**Kick-off memo: camera crawler for large sewers**

Our dealers serve contractors who survey sewers too large for small crawlers and too dangerous to walk. They need a tethered, wheeled crawler that carries an inspection camera through these pipes.

**Where it works**
- Round pipes DN 800 to DN 1000. The operator sets the camera on the pipe's axis from the console.
- It straddles deposits 150 mm high and 150 mm wide, measured from where the wheels stand.
- It goes in through a 600 mm round manhole and turns level in the chamber, so it is at most 600 mm long. A rope from the surface must set it on its wheels; nobody climbs down.
- IP68, at 3 m of water.

**What it does**
- The camera looks up to 120° to either side of straight ahead, and follows a joint round the pipe any number of times without turning back.
- It carries 1 kg of further sensors beside the camera.
- It drives at 20 m/min or more, and climbs 1 in 10 against 80 N of tether drag.
- Two people lift it: 40 kg at most.

**What it connects to**
- Our reel: 200 m of 7 mm tether with 1 mm² supply cores, CAN and a video pair, ending in an M20 × 1 plug.
- Supply 120 V DC; 400 W on board.
- The reel pulls with up to 1 kN. A crawler without power must roll back on that pull, and the plug must not carry it.

**Business**
- 200 a year, at a factory cost of 9,000 euros or less.
- Dealers repair them in their own workshops, so bearings, seals and tyres must be standard stock sizes.

Processes and suppliers are open.

# The design

## What the pipe and the manhole ask

A tyre rests on the pipe wall with its shoulder. With wheels 376 mm apart and 25 mm shoulders, the pipe's axis lies 25 + √((R − 25)² − 195.5²) above the wheels' standing level. That is 345 mm in DN 800 and 458 mm in DN 1000, so the camera must rise by at least 113 mm.

I plan on 32 kg, 33 kg with the sensors, or 324 N. Climbing 1 in 10 takes 32 N, rolling at 5% takes 16 N and the tether takes 80 N: 128 N in all.

## Lifting the hull over the silt

| Question | Chosen | Rejected, and why |
|---|---|---|
| Clearance | Hull axles at 222 mm, gear legs down to 220 mm wheels | Wheels on the hull's axles: the underside hangs 43 mm below them, so 150 mm of clearance needs 386 mm wheels. Two in line exceed 770 mm. |
| Drive down the leg | Four gears | A chain needs a tensioner inside a sealed leg |
| Motors | Two in the hull | Four in the hubs: twice the motors, each 116 mm long in a 65 mm wheel |
| Steering | Skidding | Steered wheels put a joint and more seals into each leg |
| Camera lift | Parallelogram | A single 220 mm arm tips the head by about 30° over the 113 mm rise |

Each side case spans both hull axles and has two legs. Four bosses carry the cases, and a folded cross plate ties them under the hull. Between the cases remains a tunnel 180 mm wide and 177 mm high.

Seen nose on, the tyres are 441 mm wide and the lamp's top stands at 396 mm with the lift folded. A circle through the tyres' lower corners and the lamp's upper ones is 521 mm across.

## Turning the wheels

A 70 W gear motor lies lengthwise on each side of the hull. Ratios of 66 in the gearhead, 2 in the bevel pair and 1.5 in the leg make 198:1. The gearhead's 112 rpm become 37 rpm at the wheel: 37.3 × π × 0.22 = 25.8 m/min.

The left drive is the right one turned round, so both use the same pieces. The bevel pinion has two bearings of its own, and the gearhead's shaft gives only torque. Five 32-tooth gears behind each side cover link the axles.

An electromagnetic tooth clutch sits on each driven axle. Without current it opens, and the wheels roll free of the motor. It holds 12 N·m; the axle's peak is 12.5 / 1.5 = 8.3 N·m.

| Axis | Needed | Available |
|---|---|---|
| Wheels, each side, climbing | 64 N × 0.11 m = 7.0 N·m | 8.5 N·m rated |
| Wheels, each side, turning on the spot at friction 0.7 | 0.7 × 324 × 0.16 / 0.376 × 0.11 = 10.6 N·m | 12.5 N·m peak |
| Lift | 3.3 kg × 9.81 × 0.22 m = 7.1 N·m, about 8 with the links | 14 N·m rated |
| Roll | 1 kg of fork and head, taken 20 mm off axis: 0.2 N·m, plus seal drag | 1 N·m |
| Tilt | The same at most, plus O-ring drag | 0.9 N·m |

If the whole weight lands on one wheel, it acts 64 mm outside the outer wheel bearing. The bearings are 21 mm apart, so they carry 324 × 64 / 21 = 990 N inside and 1,310 N outside. A 6902 and a 6004 bear about 2.2 and 5 kN at rest.

## Raising and pointing the camera

The 220 mm links swing through 62° and lift the camera's axis from 329 to 517 mm. A Tr12 × 2 screw moves a yoke by 36 mm, and two push links turn 36 mm cranks. The thread climbs at 3.3°, well under its friction angle, so the lift needs no brake. A hexagon on the screw's end takes a spanner when there is no power.

The carrier's other threads are all taken, so further sensors get four M4 threads of their own in its left side, 40 × 16 mm apart. The links stay 8 mm below these threads over the whole rise, and the camera lead keeps to the right side. Sensors that reach up to 95 mm out, no higher and no further forward than the carrier, stay within the 521 mm circle and clear of the fork. At 120° to the left the camera's line of sight passes the carrier's front (232 − 158) × tan 60° = 128 mm from the axis, so a sensor 95 mm out hides all that lies over 8° behind that line; wide ones belong further back.

The roll shaft is hollow and a slip ring feeds the head, so roll is endless. With all of the 1 kg on the tilt axis, 89 mm ahead of the ball bearing, the needles 24 mm behind it carry 9.81 × 89 / 24 = 36 N. They run on 54 HRC, where they keep about 70% of their rating of some 4 kN. A pin and a tongue stop the tilt at 138° each way; in use it keeps 3° short. The 54-tooth gears of roll and tilt sit in slip clutches set to about 1.45 N·m. A knock then puts at most 1.45 / 3 = 0.48 N·m on a gearhead.

## Materials and processes at 200 a year

| Pieces | Material | Process | What it asks of the shape |
|---|---|---|---|
| Hull, lid, bottom cover, gear cases with their covers, lift housing, carrier, fork, head | 6061-T6, anodised | Milled | Open pockets with round corners; each case's gear rooms and bearing seats from one side |
| Rim halves | 6061-T6, anodised | Turned | Two equal halves bolted round the tyre |
| Bosses, axles, hub spacers | 304 | Turned | Standard seats and keys |
| Wheel and roll shafts | 420 | Turned, hardened, ground | Lead-in cones for the seal lips |
| Drive gears | 16MnCr5 | Hobbed, case-hardened, ground in the bore | Rounded keyway corners |
| Side covers, links, guard, lowering eye | 304 | Laser-cut; the side covers then milled | Flat outlines |
| Cross plate | S235, powder coated | Laser-cut, two folds | 7 mm holes and shims take up fold error |
| Camera gears | Brass; 304 pinions | Hobbed | Plain faces for the slip clutches |

Castings would still need every seat and O-ring face milled, and tooling on top. At 200 crawlers the cost aim favours billet.

Mass decides for aluminium. The two cases with their covers hold about 2 dm³ of metal: 40,000 mm² × 30 mm × 2, less 0.4 dm³ of gear rooms. That is 5.4 kg in aluminium and 16 kg in steel, which would bring the crawler to about 42 kg.

## Keeping water out

Flat joints have O-rings, and screws that pass a wall sit on bonded seals or inside an O-ring. Wheel shafts, roll shaft and lift screw have seals with two lips back to back. Hull and camera are filled with dry air to about 0.3 bar, which balances 3 m of water; a falling pressure reports a leak. The legs are packed with grease.

## Tether, ropes and leads

At 400 W a 24 V tether would have to carry 17 A. At 120 V the peak load draws 4.4 A; 400 m of stranded 1 mm² core is 8.4 Ω at 40 °C, so 83 V arrive. A half-brick converter in the bottom cover makes 24 V at up to 16.7 A.

A tow wire takes the reel's pull to an eye beside the plug. A level pull lies midway between two M5 screws: 500 N each over 14.2 mm² is 35 MPa. Straight up, it pries on the foot's 8 mm half height: 1,000 × 24 / 8 = 3,000 N, or 106 MPa. A second eye, on the lift screw's guard, stands over the estimated centre of mass. The crawler passes the manhole nose first; a rope hooked there then levels it.

The camera lead follows the right upper link. It crosses both pivots outside the links, so its length stays the same over the rise.

Bought parts include motors, clutches, bevel gears, lead screw, bearings, seals, slip ring, cameras, converter, connectors and 2.50-4 tyres.

## Building and repairing it

1. Clutches, gear motors and wire duct go into the hull from below.
2. Idlers and side covers follow, with their bosses and axles.
3. Boards go in, then the bottom cover with its converter.
4. The lift is built on the lid, and the camera is hung in its links.
5. Side cases, cross plate and wheels come last.

One M8 screw frees a wheel. A wheel seal needs both wheels of that side off, then the case cover with its 18 screws. The tilt's seals and bearings come out sideways with the head in place.

## Check against the brief

| Target | Verdict |
|---|---|
| Camera on axis, DN 800 to 1000 | Met: 329 to 517 mm for 345 to 458 mm |
| Deposits 150 × 150 mm | Met: 177 high, 180 wide |
| 600 mm manhole | Met with the lift folded: 521 mm |
| Length 600 mm | Met: 540 mm |
| Set on its wheels by rope | To be tested; the centre of mass is estimated. Before release the eye's weld, the guard and its M3 screws must be worked out for twice the weight, and the rope needs a hook that lets go from above, which isn't in the model yet |
| IP68 at 3 m | To be tested |
| View 120° each way, endless roll | Met: 135°, slip ring |
| 1 kg of sensors | Partly met: the lift needs about 8 of 14 N·m, and the carrier has four M4 threads for them, but no socket of their own. It needs one before release, clear of the links and the manhole; whether the camera lead has cores to spare must be worked out |
| 20 m/min | Met: 25.8 on the flat, 24.9 on the tyres' shoulders in DN 800 |
| 1 in 10 with 80 N drag | Torque met; it needs a grip of 0.35, to be tested on slime |
| 40 kg | Met on the estimate of 32 kg |
| 120 V, 400 W | Missed at 200 m: the converter gives 24 V × 16.7 A, but 400 W and 35 W of loss then draw 5.2 A even through 7 Ω, and the tether's connector bears 5 A. The loads' own peak, 24 V × 14 A, fits at 4.4 A. A stronger connector alone is no cure: stranded 1 mm² cores of 19.5 Ω/km reach 8.4 Ω at 40 °C and pass 120² / (4 × 8.4) = 429 W at most. Before release the tether needs 1.5 mm² supply cores, 5.7 Ω when as warm, which bring the 435 W at 4.7 A, within the 5 A of connector and console; the buyer is to be asked whether the reel takes them |
| 1 kN pull, rolls back without power | Met: with open clutches, rolling up 1 in 10 takes 32 + 16 = 48 N; the tow eye's screws bear 106 MPa of A2-70's 450, and slack in the tether keeps the pull off the plug |
| M20 × 1 plug, CAN, video | The socket is M20 × 1 with seven pins and earth; the buyer is to be asked for the plug's pin layout, and whether the tether has the earth core that the hull needs |
| Standard wear parts | Met for bearings, tyres and the shaft seals' sizes; seals of these sizes with two sprung lips, and the long O-rings, such as 196.5 × 2, are to be checked against stock, and seats or grooves changed to suit it |
| 9,000 euros | Not costed; two motors, shared left and right pieces and no casting tools serve it, but bought parts, machining and assembly must be priced before release |

If power fails with the lift up, the crawler doesn't fit the manhole, and nobody may climb down to wind the lift down by spanner. So only one M3 screw ties each lower link to its crank, 17 mm from the pivot: the manhole's rim shears both and folds the links as the crawler is drawn out tail first. The reel's 1,000 N less the weight leave 676 N, which turn fully raised links with 676 × 0.22 × sin 65° = 135 N·m. The crawler sticks from a camera height of about 450 mm, where the links stand at 37° and get only 676 × 0.22 × sin 37° = 90 N·m. The M3 screws shear at about 2 × 5.03 mm² × 420 MPa × 17 mm = 72 N·m; M5 screws would hold up to 203 N·m. But 420 MPa is the least for A2-70: above 420 × 90 / 72 = 525 MPa the M3 screws hold at 37°, so their batch must be chosen by a shear test. The lift's peak of 20 N·m puts 117 MPa on the M3 screws. The folding is to be tested in a 600 mm ring from both heights, also for harm to the camera's plug, which meets the rim first with the lift fully up, to the lamp, which does so at the height for DN 1000, and to the beacon, on which the camera's fill valve then comes to rest. The model lacks the 1.5 mm² tether cores, the sensors' socket and the rope's hook.

Weak spots still open, to be mended before release:
- The lift screw has a guard but no wiper or bellows; it needs one against grit.
- The camera lead may rub on the lift housing's rear corner and on a front pivot screw; its clips must move, or it needs a sleeve there.
- The head's acrylic lenses have an estimated margin of only 10 K; measure them on the first article, and change to glass if they run hotter.
- The lift's motor driver would overheat if its peak current were held; a rise takes 12 s, and the firmware must cut a peak that lasts longer.
- The cross plate's M6 screws have no lock; they must get threadlocker.

design.py (build123d, millimetres) builds the pieces and their assembly, and ends with product, the parts list, where each made piece names the folder of its shop programs. Its other words: bodies: what moves as one, the first standing still; joins: how the copies of a body hold; joints: a tree, each at 0 in the pose drawn; stops: copies that meet at the end of a range; loops: pins that close a linkage; couples: gears, screws, belts and cables; rolls: how it runs on the floor; cables: drawn only; order: each copy with the way it comes from, and how far; show: about six seconds of the product at work; along: threaded on before the wire is fixed; yearly: how many are made in a year; spec: the ratings, loads, sizes and flows of such a product; drives: what moves each axis; tools: tool points with their payload. Part 1 of 5:

FILE: design.py
"""Sewer camera crawler on raised side gear cases. x is to the right, y forward, z up."""

import math
from functools import cache, partial

from build123d import *


# ---------------------------------------------------------------- standards
PITCH = {2: 0.4, 2.5: 0.45, 3: 0.5, 4: 0.7, 5: 0.8, 6: 1, 8: 1.25, 10: 1}  # ISO metric coarse; M10 is fine
TAP_DRILL = {2: 1.6, 2.5: 2.05, 3: 2.5, 4: 3.3, 5: 4.2, 6: 5, 8: 6.8, 10: 9}
CLEARANCE = {2: 2.4, 2.5: 2.9, 3: 3.4, 4: 4.5, 5: 5.5, 6: 6.6, 8: 9}  # ISO 273 medium
CAP_HEAD = {2: 3.8, 2.5: 4.5, 3: 5.5, 4: 7, 5: 8.5, 6: 10, 8: 13}  # ISO 4762
COUNTERBORE = {2: 4.2, 2.5: 5, 3: 6, 4: 7.5}
BUTTON_HEAD = {3: 5.7, 4: 7.6, 5: 9.5, 6: 10.5}  # ISO 7380
SUNK_HEAD = 2.24  # ISO 10642, in diameters
HEX_KEY = {2: 1.5, 2.5: 2, 3: 2.5, 4: 3, 5: 4, 6: 5, 8: 6}
SMALL_HEX_KEY = {3: 2, 4: 2.5, 5: 3, 6: 4}
DRILL_POINT = 140
KEYWAY = {2: (1.2, 1), 3: (1.8, 1.4), 4: (2.5, 1.8), 5: (3, 2.3)}  # DIN 6885: depth in the shaft, in the hub
CIRCLIP = {10: (9.6, 1.8, 3.3, 1), 12: (11.5, 1.8, 3.3, 1), 20: (19, 2.6, 4, 1.2)}  # DIN 471: groove, ring's width, lugs, thickness
BORE_CLIP = (39, 3.6, 5.4, 1.5)  # DIN 472 for a bore of 37, likewise
CIRCLIP_T, CIRCLIP_PLAY, CIRCLIP_LAND = CIRCLIP[12][3], 0.1, 0.8
GLAND_GROOVE = {2: (2.6, 1.5), 1.5: (2, 1.15)}  # ISO 3601 face seals: width and depth for a cord
BEARINGS = {6000: (10, 26, 8), 6004: (20, 42, 12), 6800: (10, 19, 5), 6902: (15, 28, 7), 6904: (20, 37, 9)}
SEAL_W, SEAL_SEAT = 7, 7.5  # DIN 3760 lip seals and their seats
SEAL_CONES = {20: (18, 2.2), 25: (22.6, 2.6)}  # DIN 3760 lead-in of a shaft: its small end and its length
LEAD = 0.3  # lead-in of bores and shaft ends
SLIP = 0.02  # off a shaft that slides into its hub
TIGHT = 0.01  # on a ground journal, m5
END_FLOAT = 0.2  # of a shaft between two bearings that locate it one way each
PILOT_PLAY = 0.06  # off a locating spigot
PIN_PRESS = 0.02  # off the reamer, where only the fit holds a dowel
PIN_PLAY = 0.07  # in a cover that goes over several dowels at once
CUP_PRESS = 0.015  # off the bore for a drawn cup, N6
BONDED_SEALS, BONDED_T = {3: (3.1, 6.4), 5: (5.7, 9)}, 1  # bore and outside, under a screw that passes a wall
LARGE_WASHER = (3.2, 9, 0.8)  # ISO 7093 M3
BEARING_SHIM = (15.1, 18.9, 0.5)  # 15 x 19, which touches one ring only
CLIP_W, CLIP_T, CLIP_OFFSET = 8, 1, 9  # P-clips for M3: the band, and from screw to cable

# ---------------------------------------------------------------- wheels
TYRE_D, TYRE_W, TYRE_WALL, TYRE_ROUND = 220, 65, 7, 25
TREAD_DEPTH, TREAD_GROOVE, TREAD_RIBS, TREAD_BLOCKS, TREAD_GAP = 3.5, 2.5, (5, 16), 40, 2.6
RIM_BEAD, RIM_W, RIM_D = 100, 48, 120  # rim for a 2.50-4 tyre
RIM_WALL, RIM_WEB, RIM_PILOT, RIM_PCD, RIM_BOLTS = 4, 5, 26, 39, 4
VALVE_R, VALVE_NOTCH, VALVE_DEPTH = 40, 10, 12
TRACK, WHEELBASE = 376, 320
WHEEL_X, WHEEL_Y, WHEEL_Z = TRACK / 2, WHEELBASE / 2, TYRE_D / 2
SPACER_D, SPACER_X = 50, 140
HUB_BORE, HUB_KEY, HUB_KEY_L, HUB_KEY_X, HUB_SCREW_REACH, SHAFT_END_X = 15, 5, 25, 156, 13, 190
HUB_WASHER = (8.4, 23, 4)  # DIN 6340

# ---------------------------------------------------------------- body; heights count from its axles
AXLE_Y, AXLE_Z = 96, 222
BODY_W, BODY_L, BODY_LOW, BODY_TOP, BODY_CORNER = 90, 272, -36, 46, 7
FLANK = BODY_W / 2
BAY_W, BAY_L, BAY_R, DECK_LOW, DECK_TOP = 64, 248, 9, 25, 29
DECK_WAYS, DECK_WAY = (-113, 0, 113), (60, 16, 6.5)  # cable ways
LID_T, BOTTOM_T, BOTTOM_SPIGOT, EDGE = 9, 4, 6, 1
LID_Z = AXLE_Z + BODY_TOP + LID_T
COVER_SCREWS = [(x, y) for x in (-39.5, 39.5) for y in (-116, -64, -16, 16, 64, 116)]
LID_SCREWS = [(k * x, j * y) for k in (-1, 1) for j in (-1, 1) for x, y in ((39.5, 19), (39.5, 57), (37.5, 128.5))]  # a key reaches each with the lift raised
SIDE_L, SIDE_H, SIDE_T, SIDE_R = 256, 66, 5, 5
SIDE_SCREWS = [(y, z) for y in (-122, -72, -24, 24, 72, 122) for z in (-27, 27)]
SOCKET_AT, VALVE_AT, REAR_CAMERA_AT, REAR_LAMP_AT, EYE_Z = (-11, 2), (20, -4), (-20, 36), (15, 35), -27
SOCKET_M, VALVE_M, VALVE_THREAD, FINE_PITCH = 20, 10, 10, 1
SOCKET_BORE, SOCKET_CUPS, SOCKET_CUP = 16, (10, 8), (2.4, 8)  # its sleeved solder cups end inside its hollow tail: their circle and number, their size
REAR_STEM, REAR_STEM_L, REAR_FLAT, REAR_FLAT_AT, REAR_GROOVE, REAR_GROOVE_AT = 12, 22, 5, 3.5, 9.6, 8.5  # a set screw on the flat keeps the camera upright
REAR_LAMP, REAR_LAMP_SCREWS = (36, 18, 6), 13
EYE_ENDS, EYE_H, EYE_T, EYE_SCREWS = (-14, 32), 16, 6, (-8, 6, 26)
EYE_X, EYE_EAR, EYE_OUT, EYE_RING, EYE_HOLE = 16, 8, 24, 24, 12  # the shackle swings upright beside the plug and behind the valve
SHACKLE_D, SHACKLE_W, SHACKLE_L, TOW_RISE, TOW_WIRE = 6, 12, 24, 30, 3
TETHER_D, PLUG_RING, PLUG_L, PLUG_SPRING = 7, 26, 26, 16
GRIP_AT, GRIP_WAY, GRIP_D, GRIP_L = (5, -288, 272), (-0.2, -0.55, 0.8), 9, 70  # where the tow wire takes the tether
BOARD_W, BOARD_L, BOARD_T, BOARD_Y, BOARD_HOLES, BOARD_POST = 58, 84, 1.6, 56, (24, 36), 5
CONVERTER, CONVERTER_SCREWS = (58, 61, 12.7), (24.15, 25.4)  # half brick
CONVERTER_PINS = [(-24.15, k * y, 1) for y in (7.6, 17.8) for k in (-1, 1)] + [(24.15, y, 1) for y in (-7.6, 0, 7.6)] + [(24.15, k * 17.8, 2) for k in (-1, 1)]  # x, y, diameter
CONVERTER_PIN_L, PIN_HOLE_PLAY = 4.6, 0.3
WELL, WELL_FLOOR = (59.4, 164, 8.5), 3
POWER_BOARD, INSULATOR_T = (58, 96, 3), 0.5
BEACON_D, BEACON_L, BEACON_M, BEACON_AT = 20, 60, 12, (0, 36)  # on the nose: along the pipe, with no metal round its coil
DUCT_LINE, DUCT_LOW, DUCT_WALL = [(1, -120.7), (-8.4, -120.7), (-11.5, -112.5), (-11.5, -103)], -21, 1.5  # the duct's outside follows the bevel wheel and the axle
DUCT_SCREWS, DUCT_POST, DUCT_NOTCH, INSERT = [(-108, -16), (-110.5, 8)], (7, 12, 12), 6, (4, 4)  # the post that takes the screws: width, length and top; the inserts' diameter and length
EARTH_AT, COVER_EARTH_AT = (-17, -84), (24, -100)
EARTH_WASHER, TERMINAL_T, TERMINAL_BARREL, TERMINAL_L = (4.3, 8, 1.25), 0.75, 3.3, 17
STUD, NYLON_STUD = 4, 6  # of the standoffs in the deck and the roll plate, and of those in the converter

# ---------------------------------------------------------------- drives
MODULE, BACKLASH, QUENCH_R = 1.5, 0.08, 0.5
BODY_TEETH, BODY_GEAR_W, BODY_GEAR_X, GEAR_FLOOR_X = 32, 8, 36.5, 36
BODY_GEARS_Y = [(k - 2) * MODULE * BODY_TEETH for k in range(5)]
GEAR_GAP, GEAR_BLEND = 1, 9  # room round the teeth; blend between two gears' rooms
IDLER_PIN, NEEDLE_D, IDLER_HUB, IDLER_PLAY = 8, 12, 18, 0.2
BODY_PIN_L, LEG_PIN_L, LEG_PIN_SEAT = 16, 20, 4
NEEDLE, NEEDLES, NEEDLE_WALL = 1.5, 15, 0.5  # HK08 and HK10
AXLE_D, AXLE_SEAT, AXLE_KEY, AXLE_KEY_L, AXLE_HUB, AXLE_HOLE, AXLE_LAND = 15, 12, 4, 10, 19, 22, 2.5
MOTOR_X, MOTOR_BACK, MOTOR_PCD, MOTOR_PILOT = 16, 47, 20, 14
MOTOR_KEY, MOTOR_KEY_L, MOTOR_KEY_AT = 2, 12, 16
BRACKET_W, BRACKET_T, BRACKET_LOW, BRACKET_SCREWS = 31, 22, -21, 9
BRACKET_WALL, BRACKET_RECESS, PINION_RETAINERS = 4.5, 26, 17.5
FILLER_H, FILLER_END = 20, 2  # gap filler between a motor's can and the wall
BEVEL_TEETH, BEVEL_FACE, BEVEL_WEB, BEVEL_BACK, PINION_FRONT, PINION_SHOULDER = (15, 30), 8, 9.5, 20, 15.4, 19
CLUTCH_D, CLUTCH_FIELD, CLUTCH_PCD, CLUTCH_PILOT, CLUTCH_BOLTS = 38, 14, 30, 16, 22
CLUTCH_BORE, CLUTCH_KEY, CLUTCH_KEY_L, CLUTCH_KEY_X, CLUTCH_END_X = 10, 3, 16, -8, -28

# ---------------------------------------------------------------- bosses, side cases and cross plate
CASE_X, CASE_T, CASE_COVER_T = 97, 21, 9
COVER_X = CASE_X + CASE_T
BOSS_D, BOSS_FLANGE, BOSS_LIP, BOSS_SUNK = 44, 52, 5, 1
BOSS_PCD, BOSS_SEAL, BOSS_BORE, BOSS_RING = 36, 26, 23, 44
BOSS_X = FLANK + SIDE_T - BOSS_SUNK
BOSS_L = CASE_X + BOSS_SUNK - BOSS_X
LEG_W, LEG_FOOT, LEG_CORNER = 72, 36, 6
LEG_L = math.hypot(WHEEL_Y - AXLE_Y, AXLE_Z - WHEEL_Z)
LEG_ANGLE = math.degrees(math.atan2(WHEEL_Y - AXLE_Y, AXLE_Z - WHEEL_Z))
BRIDGE_TOP, BRIDGE_LOW, SADDLE_R, ARCH_R = 205, 137, 12, 70
LEG_TEETH, LEG_GEAR_W, CASE_FLOOR = (24, 28, 28, 36), 10, 9
LEG_GEARS_AT = [MODULE * (sum(LEG_TEETH[: k + 1]) - (LEG_TEETH[0] + LEG_TEETH[k]) / 2) * LEG_L / round(LEG_L) for k in range(4)]
LEG_ROOMS = (24.5, 24, 24, 29.5)
LEG_GEAR_X = CASE_X + CASE_FLOOR + 1
LEG_SCREWS, BRIDGE_SCREWS = [(u, v) for u in (19.5, 60, 101, 157) for v in (-28, 28)], [(-22, 193), (22, 193)]
WHEEL_SEAT, WHEEL_KEY, WHEEL_COLLAR, WHEEL_SEAL, WHEEL_LIP, WHEEL_STUB_X = 15, 5, 25, 35, 28, 99.5
DRAIN_M, DRAIN_DROP = 5, 23  # under each wheel shaft: a port for the leak test, and a drain
PLATE_T, PLATE_R, PLATE_END, PLATE_END_W, PLATE_WING, PLATE_DROP = 3, 3, 134, 72, 58, 36
PLATE_BOLTS, PLATE_BOLT_Z, PLATE_SCREWS = (-44, 0, 44), 156, [(x, y) for x in (-22, 22) for y in (-108, 108)]
PLATE_BOLT_HOLE, PLATE_SHIM = 7, (6, 12, 0.5)  # they take up what the folds stray
PLATE_RELIEF = 9  # round the heads of the converter's screws
BELLY_Z = AXLE_Z + BODY_LOW - BOTTOM_T

# ---------------------------------------------------------------- lift; places are (y, z)
UPPER_PIVOT, LOWER_PIVOT = (-116, 305), (-84, 287)
LINK_L, LINK_W, LINK_T, LINK_X, FOLDED, LIFT = 220, 16, 5, 35, 3, 62
PIVOT_D, PIVOT_BUSH, PIVOT_M, PIVOT_THREAD, BUSH_FLANGE, PIVOT_PLAY = 6, 8, 5, 6, 1, 0.5
CRANK_R, CRANK_ANGLE, CRANK_HUB, CRANK_TIP, CRANK_TAB, CRANK_X, CRANK_T = 36, 42, 19, 12, 17, 19.4, 6.1
PUSH_L, PUSH_W, PUSH_T = 96, 13, 3
PIVOT_SHAFT, PIVOT_KEY, PIVOT_KEY_L, PIVOT_SCREW_REACH = 10, 3, 10, 7
SHEAR_SCREW, SHEAR_HOLE = 3, 3.1  # one ties each lower link to its crank; a manhole's rim shears both and folds the raised links
PIVOT_KEYS_X = [way * (CRANK_X + PIVOT_KEY_L / 2 + 1) for way in (1, -1)]
TOWER_W, TOWER_H, TOWER_REAR, TOWER_FRONT, TOWER_EDGE, SCREW_Z = 36, 59, -132, -35, 2.5, 316
CHEEK_FOOT, CAP_D, CAP_T, CAP_PINS = 20, 27, 1.5, 16
TOWER_STUDS = [(x, 53) for x in (-13, 13)]  # screws that blank the mounting holes for accessories
CAP_M, CAP_MOUTH, CAP_NECK, CAP_THREAD = 24, 25, 22.6, (2, 6)
TOWER_BORE, TOWER_WALL, TOWER_SPIGOT, TOWER_WIRE, TOWER_WIRE_Y = 23, 4, 2, 15, -116  # the motor's plug passes the wire hole
TOWER_SCREWS = [(x, y) for x in (-8, 8) for y in (-101, -48)]
LIFT_MOTOR_PCD, LIFT_MOTOR_PILOT, LIFT_SHAFT = 17, 10, 6
NOSE_LOW, NOSE_SEAL, NOSE_SPACER_BORE, NOSE_BEARING_Y, NOSE_SCREWS = 18, 22, 22, -24, [(x, z) for x in (-14, 14) for z in (-13.5, 13.5)]
SCREW_D, SCREW_LEAD, SCREW_JOURNAL, YOKE_L, YOKE_H = 12, 2, 8, 18, 36  # Tr12 x 2 climbs at 3.3 degrees and locks itself
NUT_D, NUT_L, NUT_FLANGE, NUT_FLATS, NUT_FLANGE_T, NUT_PCD = 22, 17.5, 42, 32, 4, 32
LOCK_NUT, LOCK_PITCH, HAND_HEX, HAND_HEX_L = (18, 13.5, 4), 0.75, 6, 4  # KM0; a spanner on the hexagon raises the lift without power
FLAG_GAP, SWITCH_L, SWITCH_OUT = 0.7, 25, 1  # the switches sense the head of a screw under the yoke
END_W, END_L, GUARD_SCREWS, GUARD_REAR_Y = 24, 14, 7, -14
GUARD_T, GUARD_THREAD, GUARD_NOTCH = 3, 5, (9, 9, 3)
SWITCH_M, LID_GLAND_AT, GLAND_M, GLAND_PITCH, LEAD_D = 8, (25, 56), 12, 1.5, 5
LEAD_CLIP_Y, LINK_CLIPS, CARRIER_CLIP = -92, (45, 100, 155), (88, 348)  # the camera lead follows the right upper link and turns round at its two pivots
REAR_BOW_Y, BOWS_Z = -131, 314  # the lower ends of those two half circles, which flex on over 3.5 diameters through the whole rise
HOIST_Y, HOIST_H, HOIST_RING, HOIST_HOLE, HOIST_T = 10, 15, 30, 18, 5  # the lowering eye stands over the centre of mass
HOIST_FOOT, HOIST_TAB, HOIST_PLAY = (-19, 24), 16, 0.3

# ---------------------------------------------------------------- camera; heights count from its axis
CAMERA_Z, CARRIER_Y, CARRIER_L, CARRIER_LOW, CARRIER_TOP, CARRIER_COVER_T, CARRIER_EDGE = 329, 76, 82, -39, 33, 6, 2
CARRIER_W = 2 * (LINK_X - BUSH_FLANGE)
CARRIER_ROOM, CARRIER_ROOM_Z, ROLL_ROOMS = (44, 60, 8.5), -3, (18, 9.5)  # the roll's gears lie in a chamber below its floor
CARRIER_SCREWS = [(x, z) for x in (-29.5, 29.5) for z in (-33, -3, 27)]
SENSOR_SCREWS = [(y, z) for y in (18, 58) for z in (6, 22)]  # for further sensors, in the carrier's left side above the links; y counts from its rear
CAMERA_SOCKET_M, CAMERA_SOCKET_Z, CAMERA_SOCKET, CAMERA_PLUG_M, CAMERA_PLUG = 16, 18, (20, 4, 8), 12, (15, 24, 8.5)  # M12 A-coded; width, height and thread's length
CAMERA_ELBOW = (17, 28)  # the angled plug's outlet: its height and its reach
CARRIER_VALVE_Y, AIR_WAY, AIR_WAY_Z = 147, 3, -24.5  # the camera has its own fill valve underneath
INDEX_R, INDEX_M, INDEX_PITCH, INDEX_L, INDEX_GAP, MAGNET, MAGNET_SEAT = 12.5, 5, 0.5, 15, 0.7, (3, 2), 3.1  # the roll's zero
FINE_MODULE, FINE_BACKLASH, PINION_TEETH, IDLER_TEETH, GEAR_TEETH, FINE_W = 0.6, 0.05, 18, 48, 54, 4
ROLL_MOTOR_Z = -FINE_MODULE * (PINION_TEETH + GEAR_TEETH) / 2
# Slip clutches: a disc spring presses each gear with 580 N between two greased faces that turn with its shaft, so it slips at 1.45 N m
FRICTION_SEAT, FRICTION_FLATS, FRICTION_D, FRICTION_WASHER_T, FRICTION_PLAY = 12, 10.5, 25, 0.8, 0.15
DISC_SPRING, SPRING_ROOM = (12.2, 25, 0.7, 1.6), 1  # DIN 2093 C25: bore, outside, thickness, free height; its fitted height
INDEX_DISC_D, INDEX_DISC_T, MAGNET_PROUD = 30, 2, 0.5
ROLL_TRACK, ROLL_SEAL, ROLL_LIP, ROLL_SHOULDER, ROLL_BORE = 25, 40, 32, 2.5, 5.3
ROLL_BEARING_Y, ROLL_COLLAR, ROLL_TAIL, ROLL_CUP, ROLL_TAIL_GAP = 139, 4.5, 10, 14, 0.4  # a 6904 ahead of the gear and an HK1010 behind it
ROLL_VENT, ROLL_VENT_AT = 1.5, -2.9
ROLL_GEAR_Y = ROLL_BEARING_Y - ROLL_COLLAR - SPRING_ROOM - FRICTION_WASHER_T - FINE_W
ROLL_CLIP_Y = ROLL_GEAR_Y - INDEX_DISC_T - CIRCLIP_T
ROLL_PLATE_Y = ROLL_CLIP_Y - CIRCLIP_LAND - ROLL_TAIL_GAP
INDEX_Y = ROLL_GEAR_Y - INDEX_DISC_T - MAGNET_PROUD - INDEX_GAP
ROLL_FLANGE, ROLL_FLANGE_T, ROLL_PCD, ROLL_PILOT, ROLL_PILOT_L, ROLL_GAP = 46, 3, 36, 10, 2, 1
ROLL_PLATE_T, ROLL_SCREWS = 10, [(x, z) for x in (-14.5, 14.5) for z in (-24, 19)]
ROLL_DOWELS, ROLL_DOWEL, ROLL_DOWEL_L, PLATE_VENT_AT = [(-9, 20), (15, -18)], 3, 12, (9, -10)
CAMERA_BOARD, CAMERA_BOARD_Z, CAMERA_POST, CAMERA_POSTS = (42, 37, 5), 6, 22, [(x, z) for x in (-17, 17) for z in (-8.5, 10)]
SMALL_MOTOR_PCD, SMALL_MOTOR_PILOT, SMALL_SHAFT, SMALL_SHAFT_L, SMALL_FLAT, SMALL_GRIP, SLIP_RING_SCREWS = 12, 6, 3, 10, 1, 1.8, 9.5
SMALL_MOTOR_SEAT, SLIP_RING_SHAFT = 16.6, 5
TILT_Y, TILT, FORK_W, FORK_H, FORK_GAP, FORK_THROAT = 232, 138, 78, 58, 50, 39
FORK_BACK = TILT_Y - (CARRIER_Y + CARRIER_L + ROLL_GAP + ROLL_FLANGE_T)
TILT_IDLER_Y = -FINE_MODULE * (IDLER_TEETH + GEAR_TEETH) / 2
TILT_MOTOR_Y = TILT_IDLER_Y - FINE_MODULE * (IDLER_TEETH + PINION_TEETH) / 2
FORK_BORE, FORK_BORE_Y, TILT_MOTOR_X, ARM_FLOOR_X, ARM_ROOM, ARM_L, TILT_PIN = 21, -52.5, 28.5, 33.5, 37, 82.5, 4
TILT_PIN_PLAY, TILT_IDLER_W = 0.1, FORK_W / 2 - ARM_FLOOR_X - 2 * IDLER_PLAY
ARM_COVER_T, ARM_CAP_D, ARM_CAP_T, ARM_CAP_DEPTH = 3, 34, 5, 6
STOP_PIN, STOP_PIN_L, STOP_ROOM, STOP_SUNK, STOP_CORNER = 3, 8, 29, 1.5, 2.1  # a radial pin of the tilt hub meets a tongue in the cap
FORK_PLUG, FORK_PLUG_Y = (11, 17, 4), -28  # parts the head and its motor from the slip ring
ARM_SCREWS = [(y, z) for y in (-64, -32) for z in (-25, 25)] + [(12.5, -21.7), (12.5, 21.7)]
TRUNNION, TRUNNION_END, TRUNNION_PRESS, TRUNNION_BORE = 10, 8, 0.03, 5
TRUNNION_GLAND, TRUNNION_GLAND_W, TRUNNION_WASHER = 12.6, 1.7, (10.2, 18.9, 0.5)  # the washer closes the groove; 14% squeeze
TRUNNION_KNURL, SLEEVE_BORE, SLEEVE_L = 3, 4, 18
TILT_HUB, TILT_HUB_L, TILT_SET_AT, TILT_FLAT, TILT_FLAT_L = 16, 11.1, 8.7, 3, 5
TILT_WEB, TILT_RECESS, TILT_FLANGE_T = 1.5, 26, 1.5  # the clutch lies in a recess of the gear
TILT_FLANGE_AT = CIRCLIP_LAND + CIRCLIP_T + SPRING_ROOM + FRICTION_WASHER_T + TILT_WEB
HEAD_W, HEAD_H, HEAD_BACK, HEAD_FRONT, HEAD_ROUND, BEZEL_T = 49, 46, 30, 24, 10, 6
HEAD_ROOM, HEAD_DEPTH, HEAD_SCREWS = (37, 35, 6.5), 48, [(x, z) for x in (-20.7, 20.7) for z in (-19.2, 19.2)]
ZOOM_W, ZOOM_L, ZOOM_LENS, ZOOM_SCREWS, RING_POSTS, RING_POST, RING_BOARD = 28, 36, 15, 8, 12, 8, (35, 33, 6)
WINDOW_D, WINDOW_T, WINDOW_SUNK, LED_WINDOW_D, HEAD_LEDS = 20, 2, 0.5, 10, [(x, z) for x in (-13, 13) for z in (-11, 11)]
LED_LENS, LED_ROOM, BAFFLE_D, BAFFLE_WINGS, BAFFLE_T = (7.9, 5.6), (3.2, 2.2), 19.5, (34, 13, 3), 3
RING_PAD, RING_PAD_DENT, RING_PADS = 6, (3, 1), [(x, z) for x in (-5.5, 5.5) for z in (-13.5, 13.5)]  # thermal pads over the ring board's resistors
LAMP_W, LAMP_H, LAMP_REAR, LAMP_FRONT, LAMP_CORNER, LAMP_EDGE, LAMP_SCREWS, LAMP_SCREW_Y = 74, 34, 96, 134, 10, 2, 27.5, 112
LAMP_ROOM, LAMP_DEPTH, LAMP_BOARD, LAMP_LEDS, LAMP_BOARD_SCREWS, LAMP_WIRE = (60, 22, 6.5), 8, (58, 20, 6), 15, 25, 8  # its plug passes the wire hole
LAMP_BEZEL_SCREWS = [(x, z) for x in (-33, 33) for z in (-12.5, 12.5)]

X, Y, Z = Vector(1, 0, 0), Vector(0, 1, 0), Vector(0, 0, 1)
ON_BASE = (Align.CENTER, Align.CENTER, Align.MIN)
HANGING = (Align.CENTER, Align.CENTER, Align.MAX)
FLIP = Rot(180, 0, 0)


def polar(radius, angle, centre=(0, 0)):
    return centre[0] + radius * math.cos(math.radians(angle)), centre[1] + radius * math.sin(math.radians(angle))


def bolt_circle(diameter, count, start=45, centre=(0, 0)):
    return [polar(diameter / 2, start + 360 * k / count, centre) for k in range(count)]


def corners(x, y):
    return [(a * x, b * y) for a in (-1, 1) for b in (-1, 1)]


def leg_angle(end):
    """The way down the front (1) or rear (-1) leg, in the plane of the case."""
    return -90 + end * LEG_ANGLE


def on_leg(end, along, aside=0):
    return polar(aside, leg_angle(end) + 90, polar(along, leg_angle(end), (end * AXLE_Y, 0)))


def yoke_y(lift):
    """Where the yoke stands when the links have risen by that angle."""
    y, z = polar(CRANK_R, FOLDED + CRANK_ANGLE + lift, LOWER_PIVOT)
    return y + math.sqrt(PUSH_L**2 - (SCREW_Z - z) ** 2)


CASE_SCREWS = [on_leg(end, u, v) for end in (-1, 1) for u, v in LEG_SCREWS] + [(y, z - AXLE_Z) for y, z in BRIDGE_SCREWS]
LEG_IDLERS = [on_leg(end, u) for end in (-1, 1) for u in LEG_GEARS_AT[1:3]]
CASE_INPUTS, CASE_OUTPUTS = [on_leg(end, 0) for end in (-1, 1)], [on_leg(end, LEG_L) for end in (-1, 1)]
WINDOW_SEAT = BEZEL_T - WINDOW_T - WINDOW_SUNK
NOSE_FRONT, END_Y = yoke_y(LIFT) - YOKE_L / 2, yoke_y(0) + YOKE_L / 2  # the yoke's two stops
LINK_TIPS = [polar(LINK_L, FOLDED, pivot) for pivot in (UPPER_PIVOT, LOWER_PIVOT)]


# ================================================================ features
def right_face(x):
    """Looks to the right; its own x runs forward and its y up."""
    return Plane((x, 0, 0), x_dir=Y, z_dir=X)


def left_face(x):
    """Looks to the left; its own x runs forward and its y down."""
    return Plane((x, 0, 0), x_dir=Y, z_dir=-X)


def rear_face(y):
    return Plane((0, y, 0), x_dir=X, z_dir=-Y)


def front_face(y):
    """Looks forward; its own y runs down."""
    return Plane((0, y, 0), x_dir=X, z_dir=Y)


def top_face(z):
    return Plane.XY.offset(z)


def under_face(z):
    """Looks down; its own y runs back."""
    return Plane((0, 0, z), x_dir=X, z_dir=-Z)


def on(plane, points=((0, 0),)):
    """Places on a face, by the piece's two other coordinates, each looking out of the face."""
    flip = 1 if plane.y_dir.dot(Vector(1, 1, 1)) > 0 else -1
    return [plane.location * Pos(u, flip * v) for u, v in points]


def half_section(*points):
    """A face in the XZ plane through (radius, z) corners; a third number chamfers the corner, or rounds it if negative."""
    path, edges = [Vector(p[0], 0, p[1]) for p in points], []
    ends = []
    for k, (here, point) in enumerate(zip(path, points)):
        size = point[2] if len(point) > 2 else 0
        back, ahead = (path[k - 1] - here).normalized(), (path[(k + 1) % len(path)] - here).normalized()
        half = math.radians(back.get_angle(ahead)) / 2
        leg = size if size >= 0 else -size / math.tan(half)
        ends.append((here + back * leg, here + ahead * leg))
        if size > 0:
            edges.append(Edge.make_line(*ends[-1]))
        elif size < 0:
            crown = here + (back + ahead).normalized() * (-size / math.sin(half) + size)
            edges.append(Edge.make_three_point_arc(ends[-1][0], crown, ends[-1][1]))
    edges += [Edge.make_line(ends[k - 1][1], ends[k][0]) for k in range(len(ends))]
    return Face(Wire.combine(edges)[0])


def hole(places, *steps):
    """Cuts a round hole at each place, through (diameter, depth) corners from its mouth down."""
    outline = [(0, 0), *((d / 2, -depth) for d, depth in steps)]
    tool = Solid.revolve(half_section(*outline, *([(0, outline[-1][1])] if outline[-1][0] else [])), 360, Axis.Z)
    add([at * tool for at in places], mode=Mode.SUBTRACT)


def drill_tip(d):
    return d / 2 / math.tan(math.radians(DRILL_POINT / 2))


def drilled(places, d, depth):
    hole(places, (d, 0), (d, depth))


def blind(places, d, depth):
    hole(places, (d, 0), (d, depth), (0, depth + drill_tip(d)))


def seat(places, d, depth, *deeper):
    """A bore with a lead-in, and further (diameter, depth) steps below it."""
    steps = [(d + 2 * LEAD, 0), (d, LEAD), (d, depth)]
    for diameter, down in deeper:
        steps += [(diameter, steps[-1][1]), (diameter, down)]
    hole(places, *steps)


def tapped(places, m, reach, through=None):
    """A thread for a screw that enters by reach; its core hole is blind, or as deep as the wall that it goes through."""
    depth, core = reach + 2 * PITCH[m], TAP_DRILL[m]
    end = [(core, through)] if through else [(core, depth + 2 * PITCH[m]), (0, depth + 2 * PITCH[m] + drill_tip(core))]
    hole(places, (m, 0), (m, depth), (core, depth), *end)


def countersunk(places, m, depth):
    hole(places, (SUNK_HEAD * m, 0), (CLEARANCE[m], (SUNK_HEAD * m - CLEARANCE[m]) / 2), (CLEARANCE[m], depth))


def counterbored(places, m, sunk, depth):
    hole(places, (COUNTERBORE[m], 0), (COUNTERBORE[m], sunk), (CLEARANCE[m], sunk), (CLEARANCE[m], depth))


def round_rect(width, height, radius, x=0, y=0, grow=0):
    with BuildSketch() as outline:
        with Locations((x, y)):
            if min(width, height) > 2 * radius:
                RectangleRounded(width + 2 * grow, height + 2 * grow, radius + grow)
            elif width > height:
                SlotOverall(width + 2 * grow, height + 2 * grow)
            else:
                Circle(radius + grow)
    return outline.sketch


def disc(d):
    return partial(round_rect, d, d, d / 2)


def gear_room(places, radii, grow=0):
    """The outline round a row of gears on the x axis, blended between each two."""
    upper, blend = [], GEAR_BLEND - grow
    for (a, ra), (b, rb) in zip(zip(places, radii), zip(places[1:], radii[1:])):
        along = ((ra + GEAR_BLEND) ** 2 - (rb + GEAR_BLEND) ** 2 + (b - a) ** 2) / (2 * (b - a))
        centre = Vector(a + along, math.sqrt((ra + GEAR_BLEND) ** 2 - along**2))
        upper += [centre + (toward - centre).normalized() * blend for toward in (Vector(a, 0), Vector(centre.X, 0), Vector(b, 0))]
        upper.append(Vector(b, rb + grow))
    lower = [Vector(p.X, -p.Y) for p in upper[-2::-1]]
    path = [*upper[:-1], Vector(places[-1] + radii[-1] + grow, 0), *lower, Vector(places[0] - radii[0] - grow, 0), upper[0]]
    return Face(Wire([Edge.make_three_point_arc(*path[k : k + 3]) for k in range(0, len(path) - 1, 2)]))


def pocket(places, outline, depth):
    for at in places:
        extrude(at * outline, amount=depth, dir=-Plane(at).z_dir, mode=Mode.SUBTRACT)


def ring_groove(places, gland):
    """The groove of a face seal; gland is (outline, land between outline and groove, cord)."""
    outline, land, cord = gland
    width, depth = GLAND_GROOVE[cord]
    pocket(places, outline(grow=land + width) - outline(grow=land), depth)


def keyseat(at, width, length):
    """A DIN 6885 keyseat; at lies on the shaft's surface, looks out, and has its x along the shaft."""
    pocket([at], round_rect(length, width, width / 2), KEYWAY[width][0])


def on_shaft(d, z):
    return Plane((d / 2, 0, z), x_dir=Z, z_dir=X).location


def keyway(bore, width, corner=0):
    with BuildSketch() as slot:
        Rectangle(bore / 2 + KEYWAY[width][1], width, align=(Align.MIN, Align.CENTER))
        if corner:
            fillet(slot.vertices().group_by(Axis.X)[-1], corner)
    return slot.sketch


def d_hole(d, flat):
    with BuildSketch() as section:
        Circle(d / 2)
        with Locations((flat, 0)):
            Rectangle(d, d, align=(Align.MIN, Align.CENTER), mode=Mode.SUBTRACT)
    return section.sketch


def clutch_hole():
    """Keys a plate to the two flats of a slip clutch's seat."""
    with BuildSketch() as section:
        Circle((FRICTION_SEAT + FRICTION_PLAY) / 2)
        Rectangle(2 * FRICTION_SEAT, FRICTION_FLATS + FRICTION_PLAY, mode=Mode.INTERSECT)
    return section.sketch


def clutch_flats(start, end):
    pocket(on(under_face(start), [(0, k * (FRICTION_FLATS + FRICTION_SEAT) / 2) for k in (-1, 1)]), round_rect(FRICTION_SEAT, FRICTION_SEAT, 1), end - start)


def lug_outline(foot, height, ring, bore):
    """A ring at that height, with flanks that run down to the two ends of its foot."""
    flare = lambda x: math.degrees(math.acos(ring / 2 / math.hypot(x, height)) - math.atan2(height, abs(x)))
    (left, right), centre = foot, (0, height)
    with BuildSketch() as outline:
        Polygon((left, 0), (right, 0), polar(ring / 2, flare(right), centre), polar(ring / 2, 180 - flare(left), centre), align=None)
        with Locations(centre):
            Circle(ring / 2)
            Circle(bore / 2, mode=Mode.SUBTRACT)
    return outline.sketch


def circlip_groove(d, z, way):
    """Corners of the groove whose loaded wall is at z, from low z to high; way is the side that it lies on."""
    low, high = sorted((z, z + way * (CIRCLIP[d][3] + CIRCLIP_PLAY)))
    return [((d - SLIP) / 2, low), (CIRCLIP[d][0] / 2, low), (CIRCLIP[d][0] / 2, high), ((d - SLIP) / 2, high)]


def flank(module, teeth, backlash):
    """(radius, half of the tooth's angle) up an involute flank of 20 degrees."""
    pitch, pressure = module * teeth / 2, math.radians(20)
    base, root = pitch * math.cos(pressure), pitch - 1.25 * module
    involute = lambda angle: math.tan(angle) - angle
    half = lambda r: (math.pi * module / 2 - backlash) / (2 * pitch) + involute(pressure) - involute(math.acos(min(base / r, 1)))
    start = max(base, pitch - module)
    foot = half(start) + 0.2 * module / root
    return [(root, foot), *((r, half(r)) for r in (start, (start + pitch) / 2, pitch, pitch + module / 2, pitch + module))]


def gear_outline(module, teeth, backlash):
    side, edges = flank(module, teeth, backlash), []
    for k in range(teeth):
        at = lambda r, a: Vector(*polar(r, math.degrees(a) + 360 * k / teeth))
        up, down = [at(r, -a) for r, a in side], [at(r, a) for r, a in side[::-1]]
        edges += [Edge.make_line(*up[:2]), Edge.make_three_point_arc(up[1], up[3], up[5]), Edge.make_line(up[5], down[0])]
        edges += [Edge.make_three_point_arc(down[0], down[2], down[4]), Edge.make_line(*down[4:])]
        edges.append(Edge.make_line(down[5], at(side[0][0], 2 * math.pi / teeth - side[0][1])))
    return Face(Wire(edges))


def meshed(turn, teeth, next_teeth, way):
    """The angle of the next gear of a train, which lies in that direction from this one."""
    return (way + 180 + 180 / next_teeth + (way - turn) * teeth / next_teeth) % (360 / next_teeth)


# Face seals: (outline, land, cord)
BAY = partial(round_rect, BAY_W, BAY_L, BAY_R)
BAY_GLAND = (BAY, 1.2, 2)
SIDE_ROOM = partial(gear_room, BODY_GEARS_Y, [MODULE * (BODY_TEETH / 2 + 1) + GEAR_GAP] * len(BODY_GEARS_Y))
SIDE_GLAND = (SIDE_ROOM, 1.5, 2)
LEG_ROOM = partial(gear_room, LEG_GEARS_AT, LEG_ROOMS)
LEG_GLAND = (LEG_ROOM, 1.5, 2)
BOSS_GLAND = (disc(BOSS_RING), -0.25, 1.5)
TOWER_GLAND = (partial(round_rect, 26, 86, 6, 0, (TOWER_REAR + TOWER_FRONT) / 2), 0.5, 1.5)
NOSE_GLAND = (disc(28), 0, 1.5)
SMALL_GLAND = (disc(7), 0.25, 1.5)
CARRIER_GLAND = (partial(round_rect, *CARRIER_ROOM), 1.2, 1.5)
FLANGE_GLAND = (disc(14), -0.25, 1.5)
ARM_GLAND = (partial(round_rect, ARM_L, ARM_ROOM, ARM_ROOM / 2, (ARM_ROOM - ARM_L) / 2), 1.2, 1.5)
HEAD_GLAND = (partial(round_rect, *HEAD_ROOM), 1, 1.5)
LAMP_GLAND = (partial(round_rect, *LAMP_ROOM), 1, 1.5)


def legs_on(plane):
    return [plane.location * Pos(end * AXLE_Y, 0) * Rot(0, 0, leg_angle(end)) for end in (-1, 1)]


# ================================================================ body
def body_outline():
    with BuildSketch() as outline:
        Rectangle(BODY_W, BODY_L)
        chamfer(outline.vertices(), BODY_CORNER)
    return outline.sketch


SIDES = (Rot(0, 0, 0), Rot(0, 0, 180))  # the left drive is the right one turned round
BRACKET_Y = AXLE_Y - MOTOR_BACK + BRACKET_T / 2
BRACKET_HOLES = [(MOTOR_X + k * BRACKET_SCREWS, BRACKET_Y) for k in (-1, 1)]
CLUTCH_HOLES = bolt_circle(CLUTCH_PCD, 3, 0, (-AXLE_Y, 0))
BOARD_POSTS = [(x, end * BOARD_Y + y) for end in (1, -1) for x, y in corners(*BOARD_HOLES)]
REAR_LAMP_HOLES = [(REAR_LAMP_AT[0] + k * REAR_LAMP_SCREWS, REAR_LAMP_AT[1]) for k in (-1, 1)]
EYE_HOLES = [(x, EYE_Z) for x in EYE_SCREWS]
REAR_SET_AT = (REAR_CAMERA_AT[0], REAR_FLAT_AT - BODY_L / 2)
END_WALL = (BODY_L - BAY_L) / 2


@cache
def make_body():
    top, under, rear = top_face(BODY_TOP), under_face(BODY_LOW), rear_face(-BODY_L / 2)
    wall, deck = GEAR_FLOOR_X - BAY_W / 2, DECK_TOP - DECK_LOW
    with BuildPart() as body:
        extrude(top * body_outline(), amount=BODY_LOW - BODY_TOP)
        pocket(on(top), BAY(), BODY_TOP - DECK_TOP)  # boards above the deck
        pocket(on(under), BAY(), DECK_LOW - BODY_LOW)  # motors below it
        pocket(on(top_face(DECK_TOP), [(0, y) for y in DECK_WAYS]), round_rect(*DECK_WAY), deck)
        drilled(on(top_face(DECK_TOP), BOARD_POSTS), 3, deck)
        drilled(on(top_face(DECK_TOP), [EARTH_AT]), 4, deck)
        for face, screws in ((top, LID_SCREWS), (under, COVER_SCREWS)):
            ring_groove(on(face), BAY_GLAND)
            tapped(on(face, screws), 4, 8)
        for side in SIDES:
            turned = lambda places: [side * at for at in places]
            floor = right_face(GEAR_FLOOR_X)
            pocket(turned(on(right_face(FLANK))), SIDE_ROOM(), FLANK - GEAR_FLOOR_X)
            ring_groove(turned(on(right_face(FLANK))), SIDE_GLAND)
            tapped(turned(on(right_face(FLANK), SIDE_SCREWS)), 4, 7)
            drilled(turned(on(floor, CASE_INPUTS)), AXLE_HOLE, wall)
            seat(turned(on(floor, [(y, 0) for y in BODY_GEARS_Y[1:-1]])), IDLER_PIN - PIN_PRESS, wall)
            countersunk(turned(on(floor, CLUTCH_HOLES)), 3, wall)
            countersunk(turned(on(top_face(DECK_TOP), BRACKET_HOLES)), 4, deck)
        countersunk(on(left_face(-GEAR_FLOOR_X), DUCT_SCREWS), 3, wall)
        drilled(on(front_face(BODY_L / 2), [BEACON_AT]), BEACON_M, END_WALL)
        for at, m in ((SOCKET_AT, SOCKET_M), (VALVE_AT, VALVE_M)):
            drilled(on(rear, [at]), m, END_WALL + 1)
        seat(on(rear, [REAR_CAMERA_AT]), REAR_STEM, END_WALL + 1)
        drilled(on(top, [REAR_SET_AT]), 3, BODY_TOP - REAR_CAMERA_AT[1])
        drilled(on(rear, [REAR_LAMP_AT]), 4.5, END_WALL)
        ring_groove(on(rear, [REAR_LAMP_AT]), SMALL_GLAND)
        tapped(on(rear, REAR_LAMP_HOLES), 3, 6)
        tapped(on(rear, EYE_HOLES), 5, 6)
    return body.part


END_SCREW_AT = (0, END_Y + END_L / 2)
SWITCHES = [(0, yoke_y(0) + SWITCH_OUT), (0, yoke_y(LIFT) - SWITCH_OUT)]


@cache
def make_lid():
    top, under = top_face(0), under_face(-LID_T)
    with BuildPart() as lid:
        extrude(body_outline(), amount=-LID_T)
        chamfer(lid.edges().group_by(Axis.Z)[-1], EDGE)
        counterbored(on(top, LID_SCREWS), 4, LID_T - 4, LID_T)
        ring_groove(on(top), TOWER_GLAND)
        ring_groove(on(top, [END_SCREW_AT]), SMALL_GLAND)
        countersunk(on(under, TOWER_SCREWS), 4, LID_T)
        countersunk(on(under, [END_SCREW_AT]), 4, LID_T)
        drilled(on(top, [(0, TOWER_WIRE_Y)]), TOWER_WIRE, LID_T)
        drilled(on(top, SWITCHES), SWITCH_M, LID_T)
        drilled(on(top, [LID_GLAND_AT]), GLAND_M, LID_T)
    return lid.part


@cache
def make_bottom_cover():
    inside, under = top_face(BOTTOM_SPIGOT), under_face(-BOTTOM_T)
    with BuildPart() as cover:
        extrude(body_outline(), amount=-BOTTOM_T)
        extrude(BAY(grow=-0.1), amount=BOTTOM_SPIGOT)
        chamfer(cover.edges().group_by(Axis.Z)[-1], EDGE)
        countersunk(on(under, COVER_SCREWS), 4, BOTTOM_T)
        tapped(on(under, PLATE_SCREWS), 4, 5)
        pocket(on(inside), round_rect(*WELL), BOTTOM_SPIGOT + BOTTOM_T - WELL_FLOOR)
        drilled(on(under, corners(*CONVERTER_SCREWS)), CLEARANCE[3], WELL_FLOOR)
        tapped(on(inside, [COVER_EARTH_AT]), 4, 4)
    return cover.part


@cache
def make_insulator():
    """Roofs the power board's solder side; the leads lie on it."""
    with BuildPart() as sheet:
        extrude(round_rect(*POWER_BOARD), amount=INSULATOR_T)
        drilled(on(top_face(INSULATOR_T), corners(*CONVERTER_SCREWS)), CLEARANCE[3], INSULATOR_T)
    return sheet.part


@cache
def make_wire_duct():
    """Walls the tether's leads off from the bevel wheel and the axle, from the socket up to the deck."""
    left, rear, front, (post_w, post_l, post_top) = -BAY_W / 2, -BAY_L / 2, DUCT_LINE[-1][1], DUCT_POST
    with BuildSketch() as plan:
        Polygon((DUCT_LINE[0][0], rear - BAY_R), *DUCT_LINE, (left - BAY_R, front), (left - BAY_R, rear - BAY_R), align=None)
    with BuildSketch() as room:
        add(plan.sketch)
        offset(amount=-DUCT_WALL)
    with BuildPart() as duct:
        extrude(top_face(DUCT_LOW) * (plan.sketch & BAY(grow=-0.2)), amount=DECK_LOW - 0.3 - DUCT_LOW)
        pocket(on(top_face(DECK_LOW)), room.sketch, DECK_LOW - DUCT_LOW - DUCT_WALL)
        with Locations((left, front, DUCT_LOW)):
            Box(post_w, post_l, post_top - DUCT_LOW, align=(Align.MIN, Align.MAX, Align.MIN))
        with Locations((EARTH_AT[0], front, DECK_LOW)):
            Box(DUCT_NOTCH, 4 * DUCT_WALL, DUCT_NOTCH, align=HANGING, mode=Mode.SUBTRACT)  # for the hull's earth lead
        drilled(on(left_face(left), DUCT_SCREWS), INSERT[0], INSERT[1] + 1)
    return duct.part


def boss_seats(plane, floor):
    """Where two bosses meet a wall: pilots and seals on that face, screws from the floor behind it."""
    thickness = (plane.origin - floor.origin).length
    seat(on(plane, CASE_INPUTS), BOSS_FLANGE, BOSS_SUNK, (AXLE_HOLE, thickness))
    ring_groove(on(plane.offset(-BOSS_SUNK), CASE_INPUTS), BOSS_GLAND)
    countersunk(on(floor, [p for centre in CASE_INPUTS for p in bolt_circle(BOSS_PCD, 4, centre=centre)]), 4, thickness)


@cache
def make_side_cover():
    with BuildPart() as cover:
        extrude(round_rect(SIDE_L, SIDE_H, SIDE_R), amount=SIDE_T)
        chamfer(cover.edges().group_by(Axis.Z)[-1], EDGE / 2)
        boss_seats(top_face(SIDE_T), under_face(0))
        countersunk(on(top_face(SIDE_T), SIDE_SCREWS), 4, SIDE_T)
        seat(on(under_face(0), [(y, 0) for y in BODY_GEARS_Y[1:-1]]), IDLER_PIN + PIN_PLAY, BAY_W / 2 + BODY_PIN_L - FLANK + 0.3)
    return cover.part


PINION_RETAINER_HOLES = bolt_circle(2 * PINION_RETAINERS, 2, 90)

@cache
def make_motor_bracket():
    """Its two bearings carry the bevel pinion; the gearhead's shaft gives only torque."""
    front, (_, outer, width) = top_face(BRACKET_T), BEARINGS[6902]
    with BuildPart() as bracket:
        with BuildSketch() as outline:
            with Locations((0, (DECK_LOW + BRACKET_LOW) / 2)):
                Rectangle(BRACKET_W, DECK_LOW - BRACKET_LOW)
            fillet(outline.vertices().group_by(Axis.Y)[0], 6)
        extrude(amount=BRACKET_T)
        seat(on(front), outer, 2 * width, (BRACKET_RECESS, BRACKET_T - BRACKET_WALL))
        seat(on(under_face(0)), MOTOR_PILOT, BRACKET_WALL)
        drilled(on(under_face(0), bolt_circle(MOTOR_PCD, 4)), CLEARANCE[3], BRACKET_WALL)
        tapped(on(front, PINION_RETAINER_HOLES), 3, 6)
        tapped(on(front_face(DECK_LOW), [(k * BRACKET_SCREWS, BRACKET_T / 2) for k in (-1, 1)]), 4, 8)
    return bracket.part


@cache
def make_tow_eye():
    left, right = EYE_ENDS
    with BuildPart() as eye:
        extrude(right_face(left) * lug_outline((-EYE_H / 2, EYE_H / 2), EYE_OUT, EYE_RING, EYE_HOLE), amount=right - left)
        with Locations(*[(EYE_X + k * (EYE_EAR + right - left) / 2, 0, EYE_T) for k in (-1, 1)]):
            Box(right - left, 2 * EYE_RING, 2 * EYE_RING, align=ON_BASE, mode=Mode.SUBTRACT)  # leaves the ear on its foot
        drilled(on(top_face(EYE_T), [(x, 0) for x in EYE_SCREWS]), CLEARANCE[5], EYE_T)
    return eye.part


# ================================================================ axles and gears; a shaft's z is the distance from the middle
@cache
def make_boss():
    bore, width = BEARINGS[6902][1] / 2, BEARINGS[6902][2]
    rim, waist, seal_floor = (BOSS_FLANGE - PILOT_PLAY) / 2, BOSS_D / 2, BOSS_L - width - SEAL_SEAT
    outside = [(rim, 0, LEAD), (rim, BOSS_LIP), (waist, BOSS_LIP), (waist, BOSS_L - BOSS_LIP), (rim, BOSS_L - BOSS_LIP), (rim, BOSS_L, LEAD)]
    inside = [(bore, BOSS_L, LEAD), (bore, BOSS_L - width), (BOSS_SEAL / 2, BOSS_L - width, LEAD), (BOSS_SEAL / 2, seal_floor), (BOSS_BORE / 2, seal_floor)]
    with BuildPart() as boss:
        revolve(half_section(*outside, *inside, (BOSS_BORE / 2, width), (bore, width), (bore, 0, LEAD)), Axis.Z)
        tapped(on(under_face(0), bolt_circle(BOSS_PCD, 4)) + on(top_face(BOSS_L), bolt_circle(BOSS_PCD, 4)), 4, 8)
    return boss.part


AXLE_KEYS_X = (BODY_GEAR_X + AXLE_KEY_L / 2 + 1, LEG_GEAR_X + LEG_GEAR_W - AXLE_KEY_L / 2 - 1)


def axle(*inner_end):
    seat_r, outer = (AXLE_SEAT - SLIP) / 2, LEG_GEAR_X + LEG_GEAR_W
    low, high = BOSS_X + IDLER_PLAY, BOSS_X + BOSS_L - IDLER_PLAY
    journal = [(seat_r, low), ((AXLE_D + TIGHT) / 2, low, 0.8), ((AXLE_D + TIGHT) / 2, high, 0.8), (seat_r, high)]
    outer_end = [*circlip_groove(AXLE_SEAT, outer + CIRCLIP_T, -1), (seat_r, outer + AXLE_LAND, LEAD), (0, outer + AXLE_LAND)]
    with BuildPart() as shaft:
        revolve(half_section(*inner_end, (seat_r, BODY_GEAR_X - AXLE_LAND, LEAD), *circlip_groove(AXLE_SEAT, BODY_GEAR_X - CIRCLIP_T, 1), *journal, *outer_end), Axis.Z)
        for z in AXLE_KEYS_X:
            keyseat(on_shaft(AXLE_SEAT, z), AXLE_KEY, AXLE_KEY_L)
    return shaft.part


@cache
def make_idle_axle():
    return axle((0, BODY_GEAR_X - AXLE_LAND))


@cache
def make_driven_axle():
    radius = (CLUTCH_BORE - SLIP) / 2
    with BuildPart() as shaft:
        add(axle((0, CLUTCH_END_X), (radius, CLUTCH_END_X, 0.5), (radius, BODY_GEAR_X - AXLE_LAND)))
        keyseat(on_shaft(CLUTCH_BORE, CLUTCH_KEY_X), CLUTCH_KEY, CLUTCH_KEY_L)
    return shaft.part


@cache
def make_wheel_shaft():
    """Its seal's track is hardened; a cone leads the lips onto it."""
    (cone, cone_l), collar_x = SEAL_CONES[BEARINGS[6004][0]], LEG_GEAR_X + LEG_GEAR_W
    stub, journal, hub = (WHEEL_SEAT + TIGHT) / 2, (BEARINGS[6004][0] + TIGHT) / 2, (HUB_BORE - SLIP) / 2
    inner = [(0, WHEEL_STUB_X), (stub, WHEEL_STUB_X, 0.5), (stub, collar_x), (WHEEL_COLLAR / 2, collar_x), (WHEEL_COLLAR / 2, COVER_X)]
    track = [(journal, COVER_X), (journal, SPACER_X - cone_l), (cone / 2, SPACER_X)]
    with BuildPart() as shaft:
        revolve(half_section(*inner, *track, (hub, SPACER_X), (hub, SHAFT_END_X, 0.8), (0, SHAFT_END_X)), Axis.Z)
        keyseat(on_shaft(WHEEL_SEAT, LEG_GEAR_X + LEG_GEAR_W / 2), WHEEL_KEY, LEG_GEAR_W)
        keyseat(on_shaft(HUB_BORE, HUB_KEY_X), HUB_KEY, HUB_KEY_L)
        tapped(on(top_face(SHAFT_END_X)), 8, HUB_SCREW_REACH)
    return shaft.part


def spur_gear(teeth, width, bore, hub=None, key=None, module=MODULE, backlash=BACKLASH, corner=QUENCH_R):
    """Teeth from z = 0 to width; hub is (diameter, from, to). A keyed gear that is hardened has round inside corners."""
    low, high = (min(hub[1], 0), max(hub[2], width)) if hub else (0, width)
    with BuildPart() as gear:
        extrude(gear_outline(module, teeth, backlash), amount=width, dir=Z)
        if hub:
            with Locations((0, 0, low)):
                Cylinder(hub[0] / 2, high - low, align=ON_BASE)
        if hub and key and corner:
            fillet(gear.edges().filter_by(GeomType.CIRCLE).group_by(SortBy.LENGTH)[-1].filter_by_position(Axis.Z, low, high, (False, False)), corner)
        hole(on(top_face(high)), (bore + 2 * LEAD, 0), (bore, LEAD), (bore, high - low - LEAD), (bore + 2 * LEAD, high - low))
        if key:
            pocket(on(top_face(high)), keyway(bore, key, corner), high - low)
    return gear.part


def idler(teeth, width, room):
    pad = (room - width) / 2 - IDLER_PLAY
    return spur_gear(teeth, width, NEEDLE_D - CUP_PRESS, (IDLER_HUB, -pad, width + pad))


@cache
def make_axle_gear():
    return spur_gear(BODY_TEETH, BODY_GEAR_W, AXLE_SEAT, (AXLE_HUB, 0, BOSS_X - BODY_GEAR_X), AXLE_KEY)


@cache
def make_body_idler():
    return idler(BODY_TEETH, BODY_GEAR_W, FLANK - GEAR_FLOOR_X)


@cache
def make_input_gear():
    return spur_gear(LEG_TEETH[0], LEG_GEAR_W, AXLE_SEAT, (AXLE_HUB, BOSS_X + BOSS_L - LEG_GEAR_X, 0), AXLE_KEY)


@cache
def make_leg_idler():
    return idler(LEG_TEETH[1], LEG_GEAR_W, CASE_T - CASE_FLOOR)


@cache
def make_wheel_gear():
    return spur_gear(LEG_TEETH[-1], LEG_GEAR_W, WHEEL_SEAT, key=WHEEL_KEY)


# ================================================================ side cases and wheels
def case_outline():
    top, low = BRIDGE_TOP - AXLE_Z, BRIDGE_LOW - AXLE_Z
    with BuildSketch() as outline:
        with Locations(*legs_on(Plane.XY)):
            Circle(LEG_W / 2)
            Rectangle(LEG_L + LEG_FOOT, LEG_W, align=(Align.MIN, Align.CENTER))
        with Locations((0, (top + low) / 2)):
            Rectangle(2 * (AXLE_Y + LEG_W / 3), top - low)
        fillet([v for v in outline.vertices() if v.Y < low - 1], LEG_CORNER)
        fillet([v for v in outline.vertices() if abs(v.Y - low) < 0.01], ARCH_R)
        fillet([v for v in outline.vertices() if abs(v.Y - top) < 0.01], SADDLE_R)
    return outline.sketch


PLATE_HOLES = [(y, PLATE_BOLT_Z - AXLE_Z) for y in PLATE_BOLTS]
DRAINS = [(y, z - DRAIN_DROP) for y, z in CASE_OUTPUTS]


@cache
def make_gear_case():
    joint, floor, inner = top_face(CASE_T), top_face(CASE_FLOOR), under_face(0)
    outer, stub = BEARINGS[6902][1], CASE_X + CASE_FLOOR - WHEEL_STUB_X
    with BuildPart() as case:
        extrude(case_outline(), amount=CASE_T)
        chamfer(case.edges().group_by(Axis.Z)[0], EDGE)
        pocket(legs_on(joint), LEG_ROOM(), CASE_T - CASE_FLOOR)
        ring_groove(legs_on(joint), LEG_GLAND)
        boss_seats(inner, floor)
        seat(on(floor, LEG_IDLERS), IDLER_PIN, LEG_PIN_SEAT, (CLEARANCE[5], CASE_FLOOR))
        seat(on(floor, CASE_OUTPUTS), outer, stub + END_FLOAT, (outer - 4, stub + 0.7))
        drilled(on(inner, DRAINS), DRAIN_M, CASE_FLOOR)
        tapped(on(joint, CASE_SCREWS), 4, 8, through=CASE_T)
        tapped(on(inner, PLATE_HOLES), 6, 13)
    return case.part
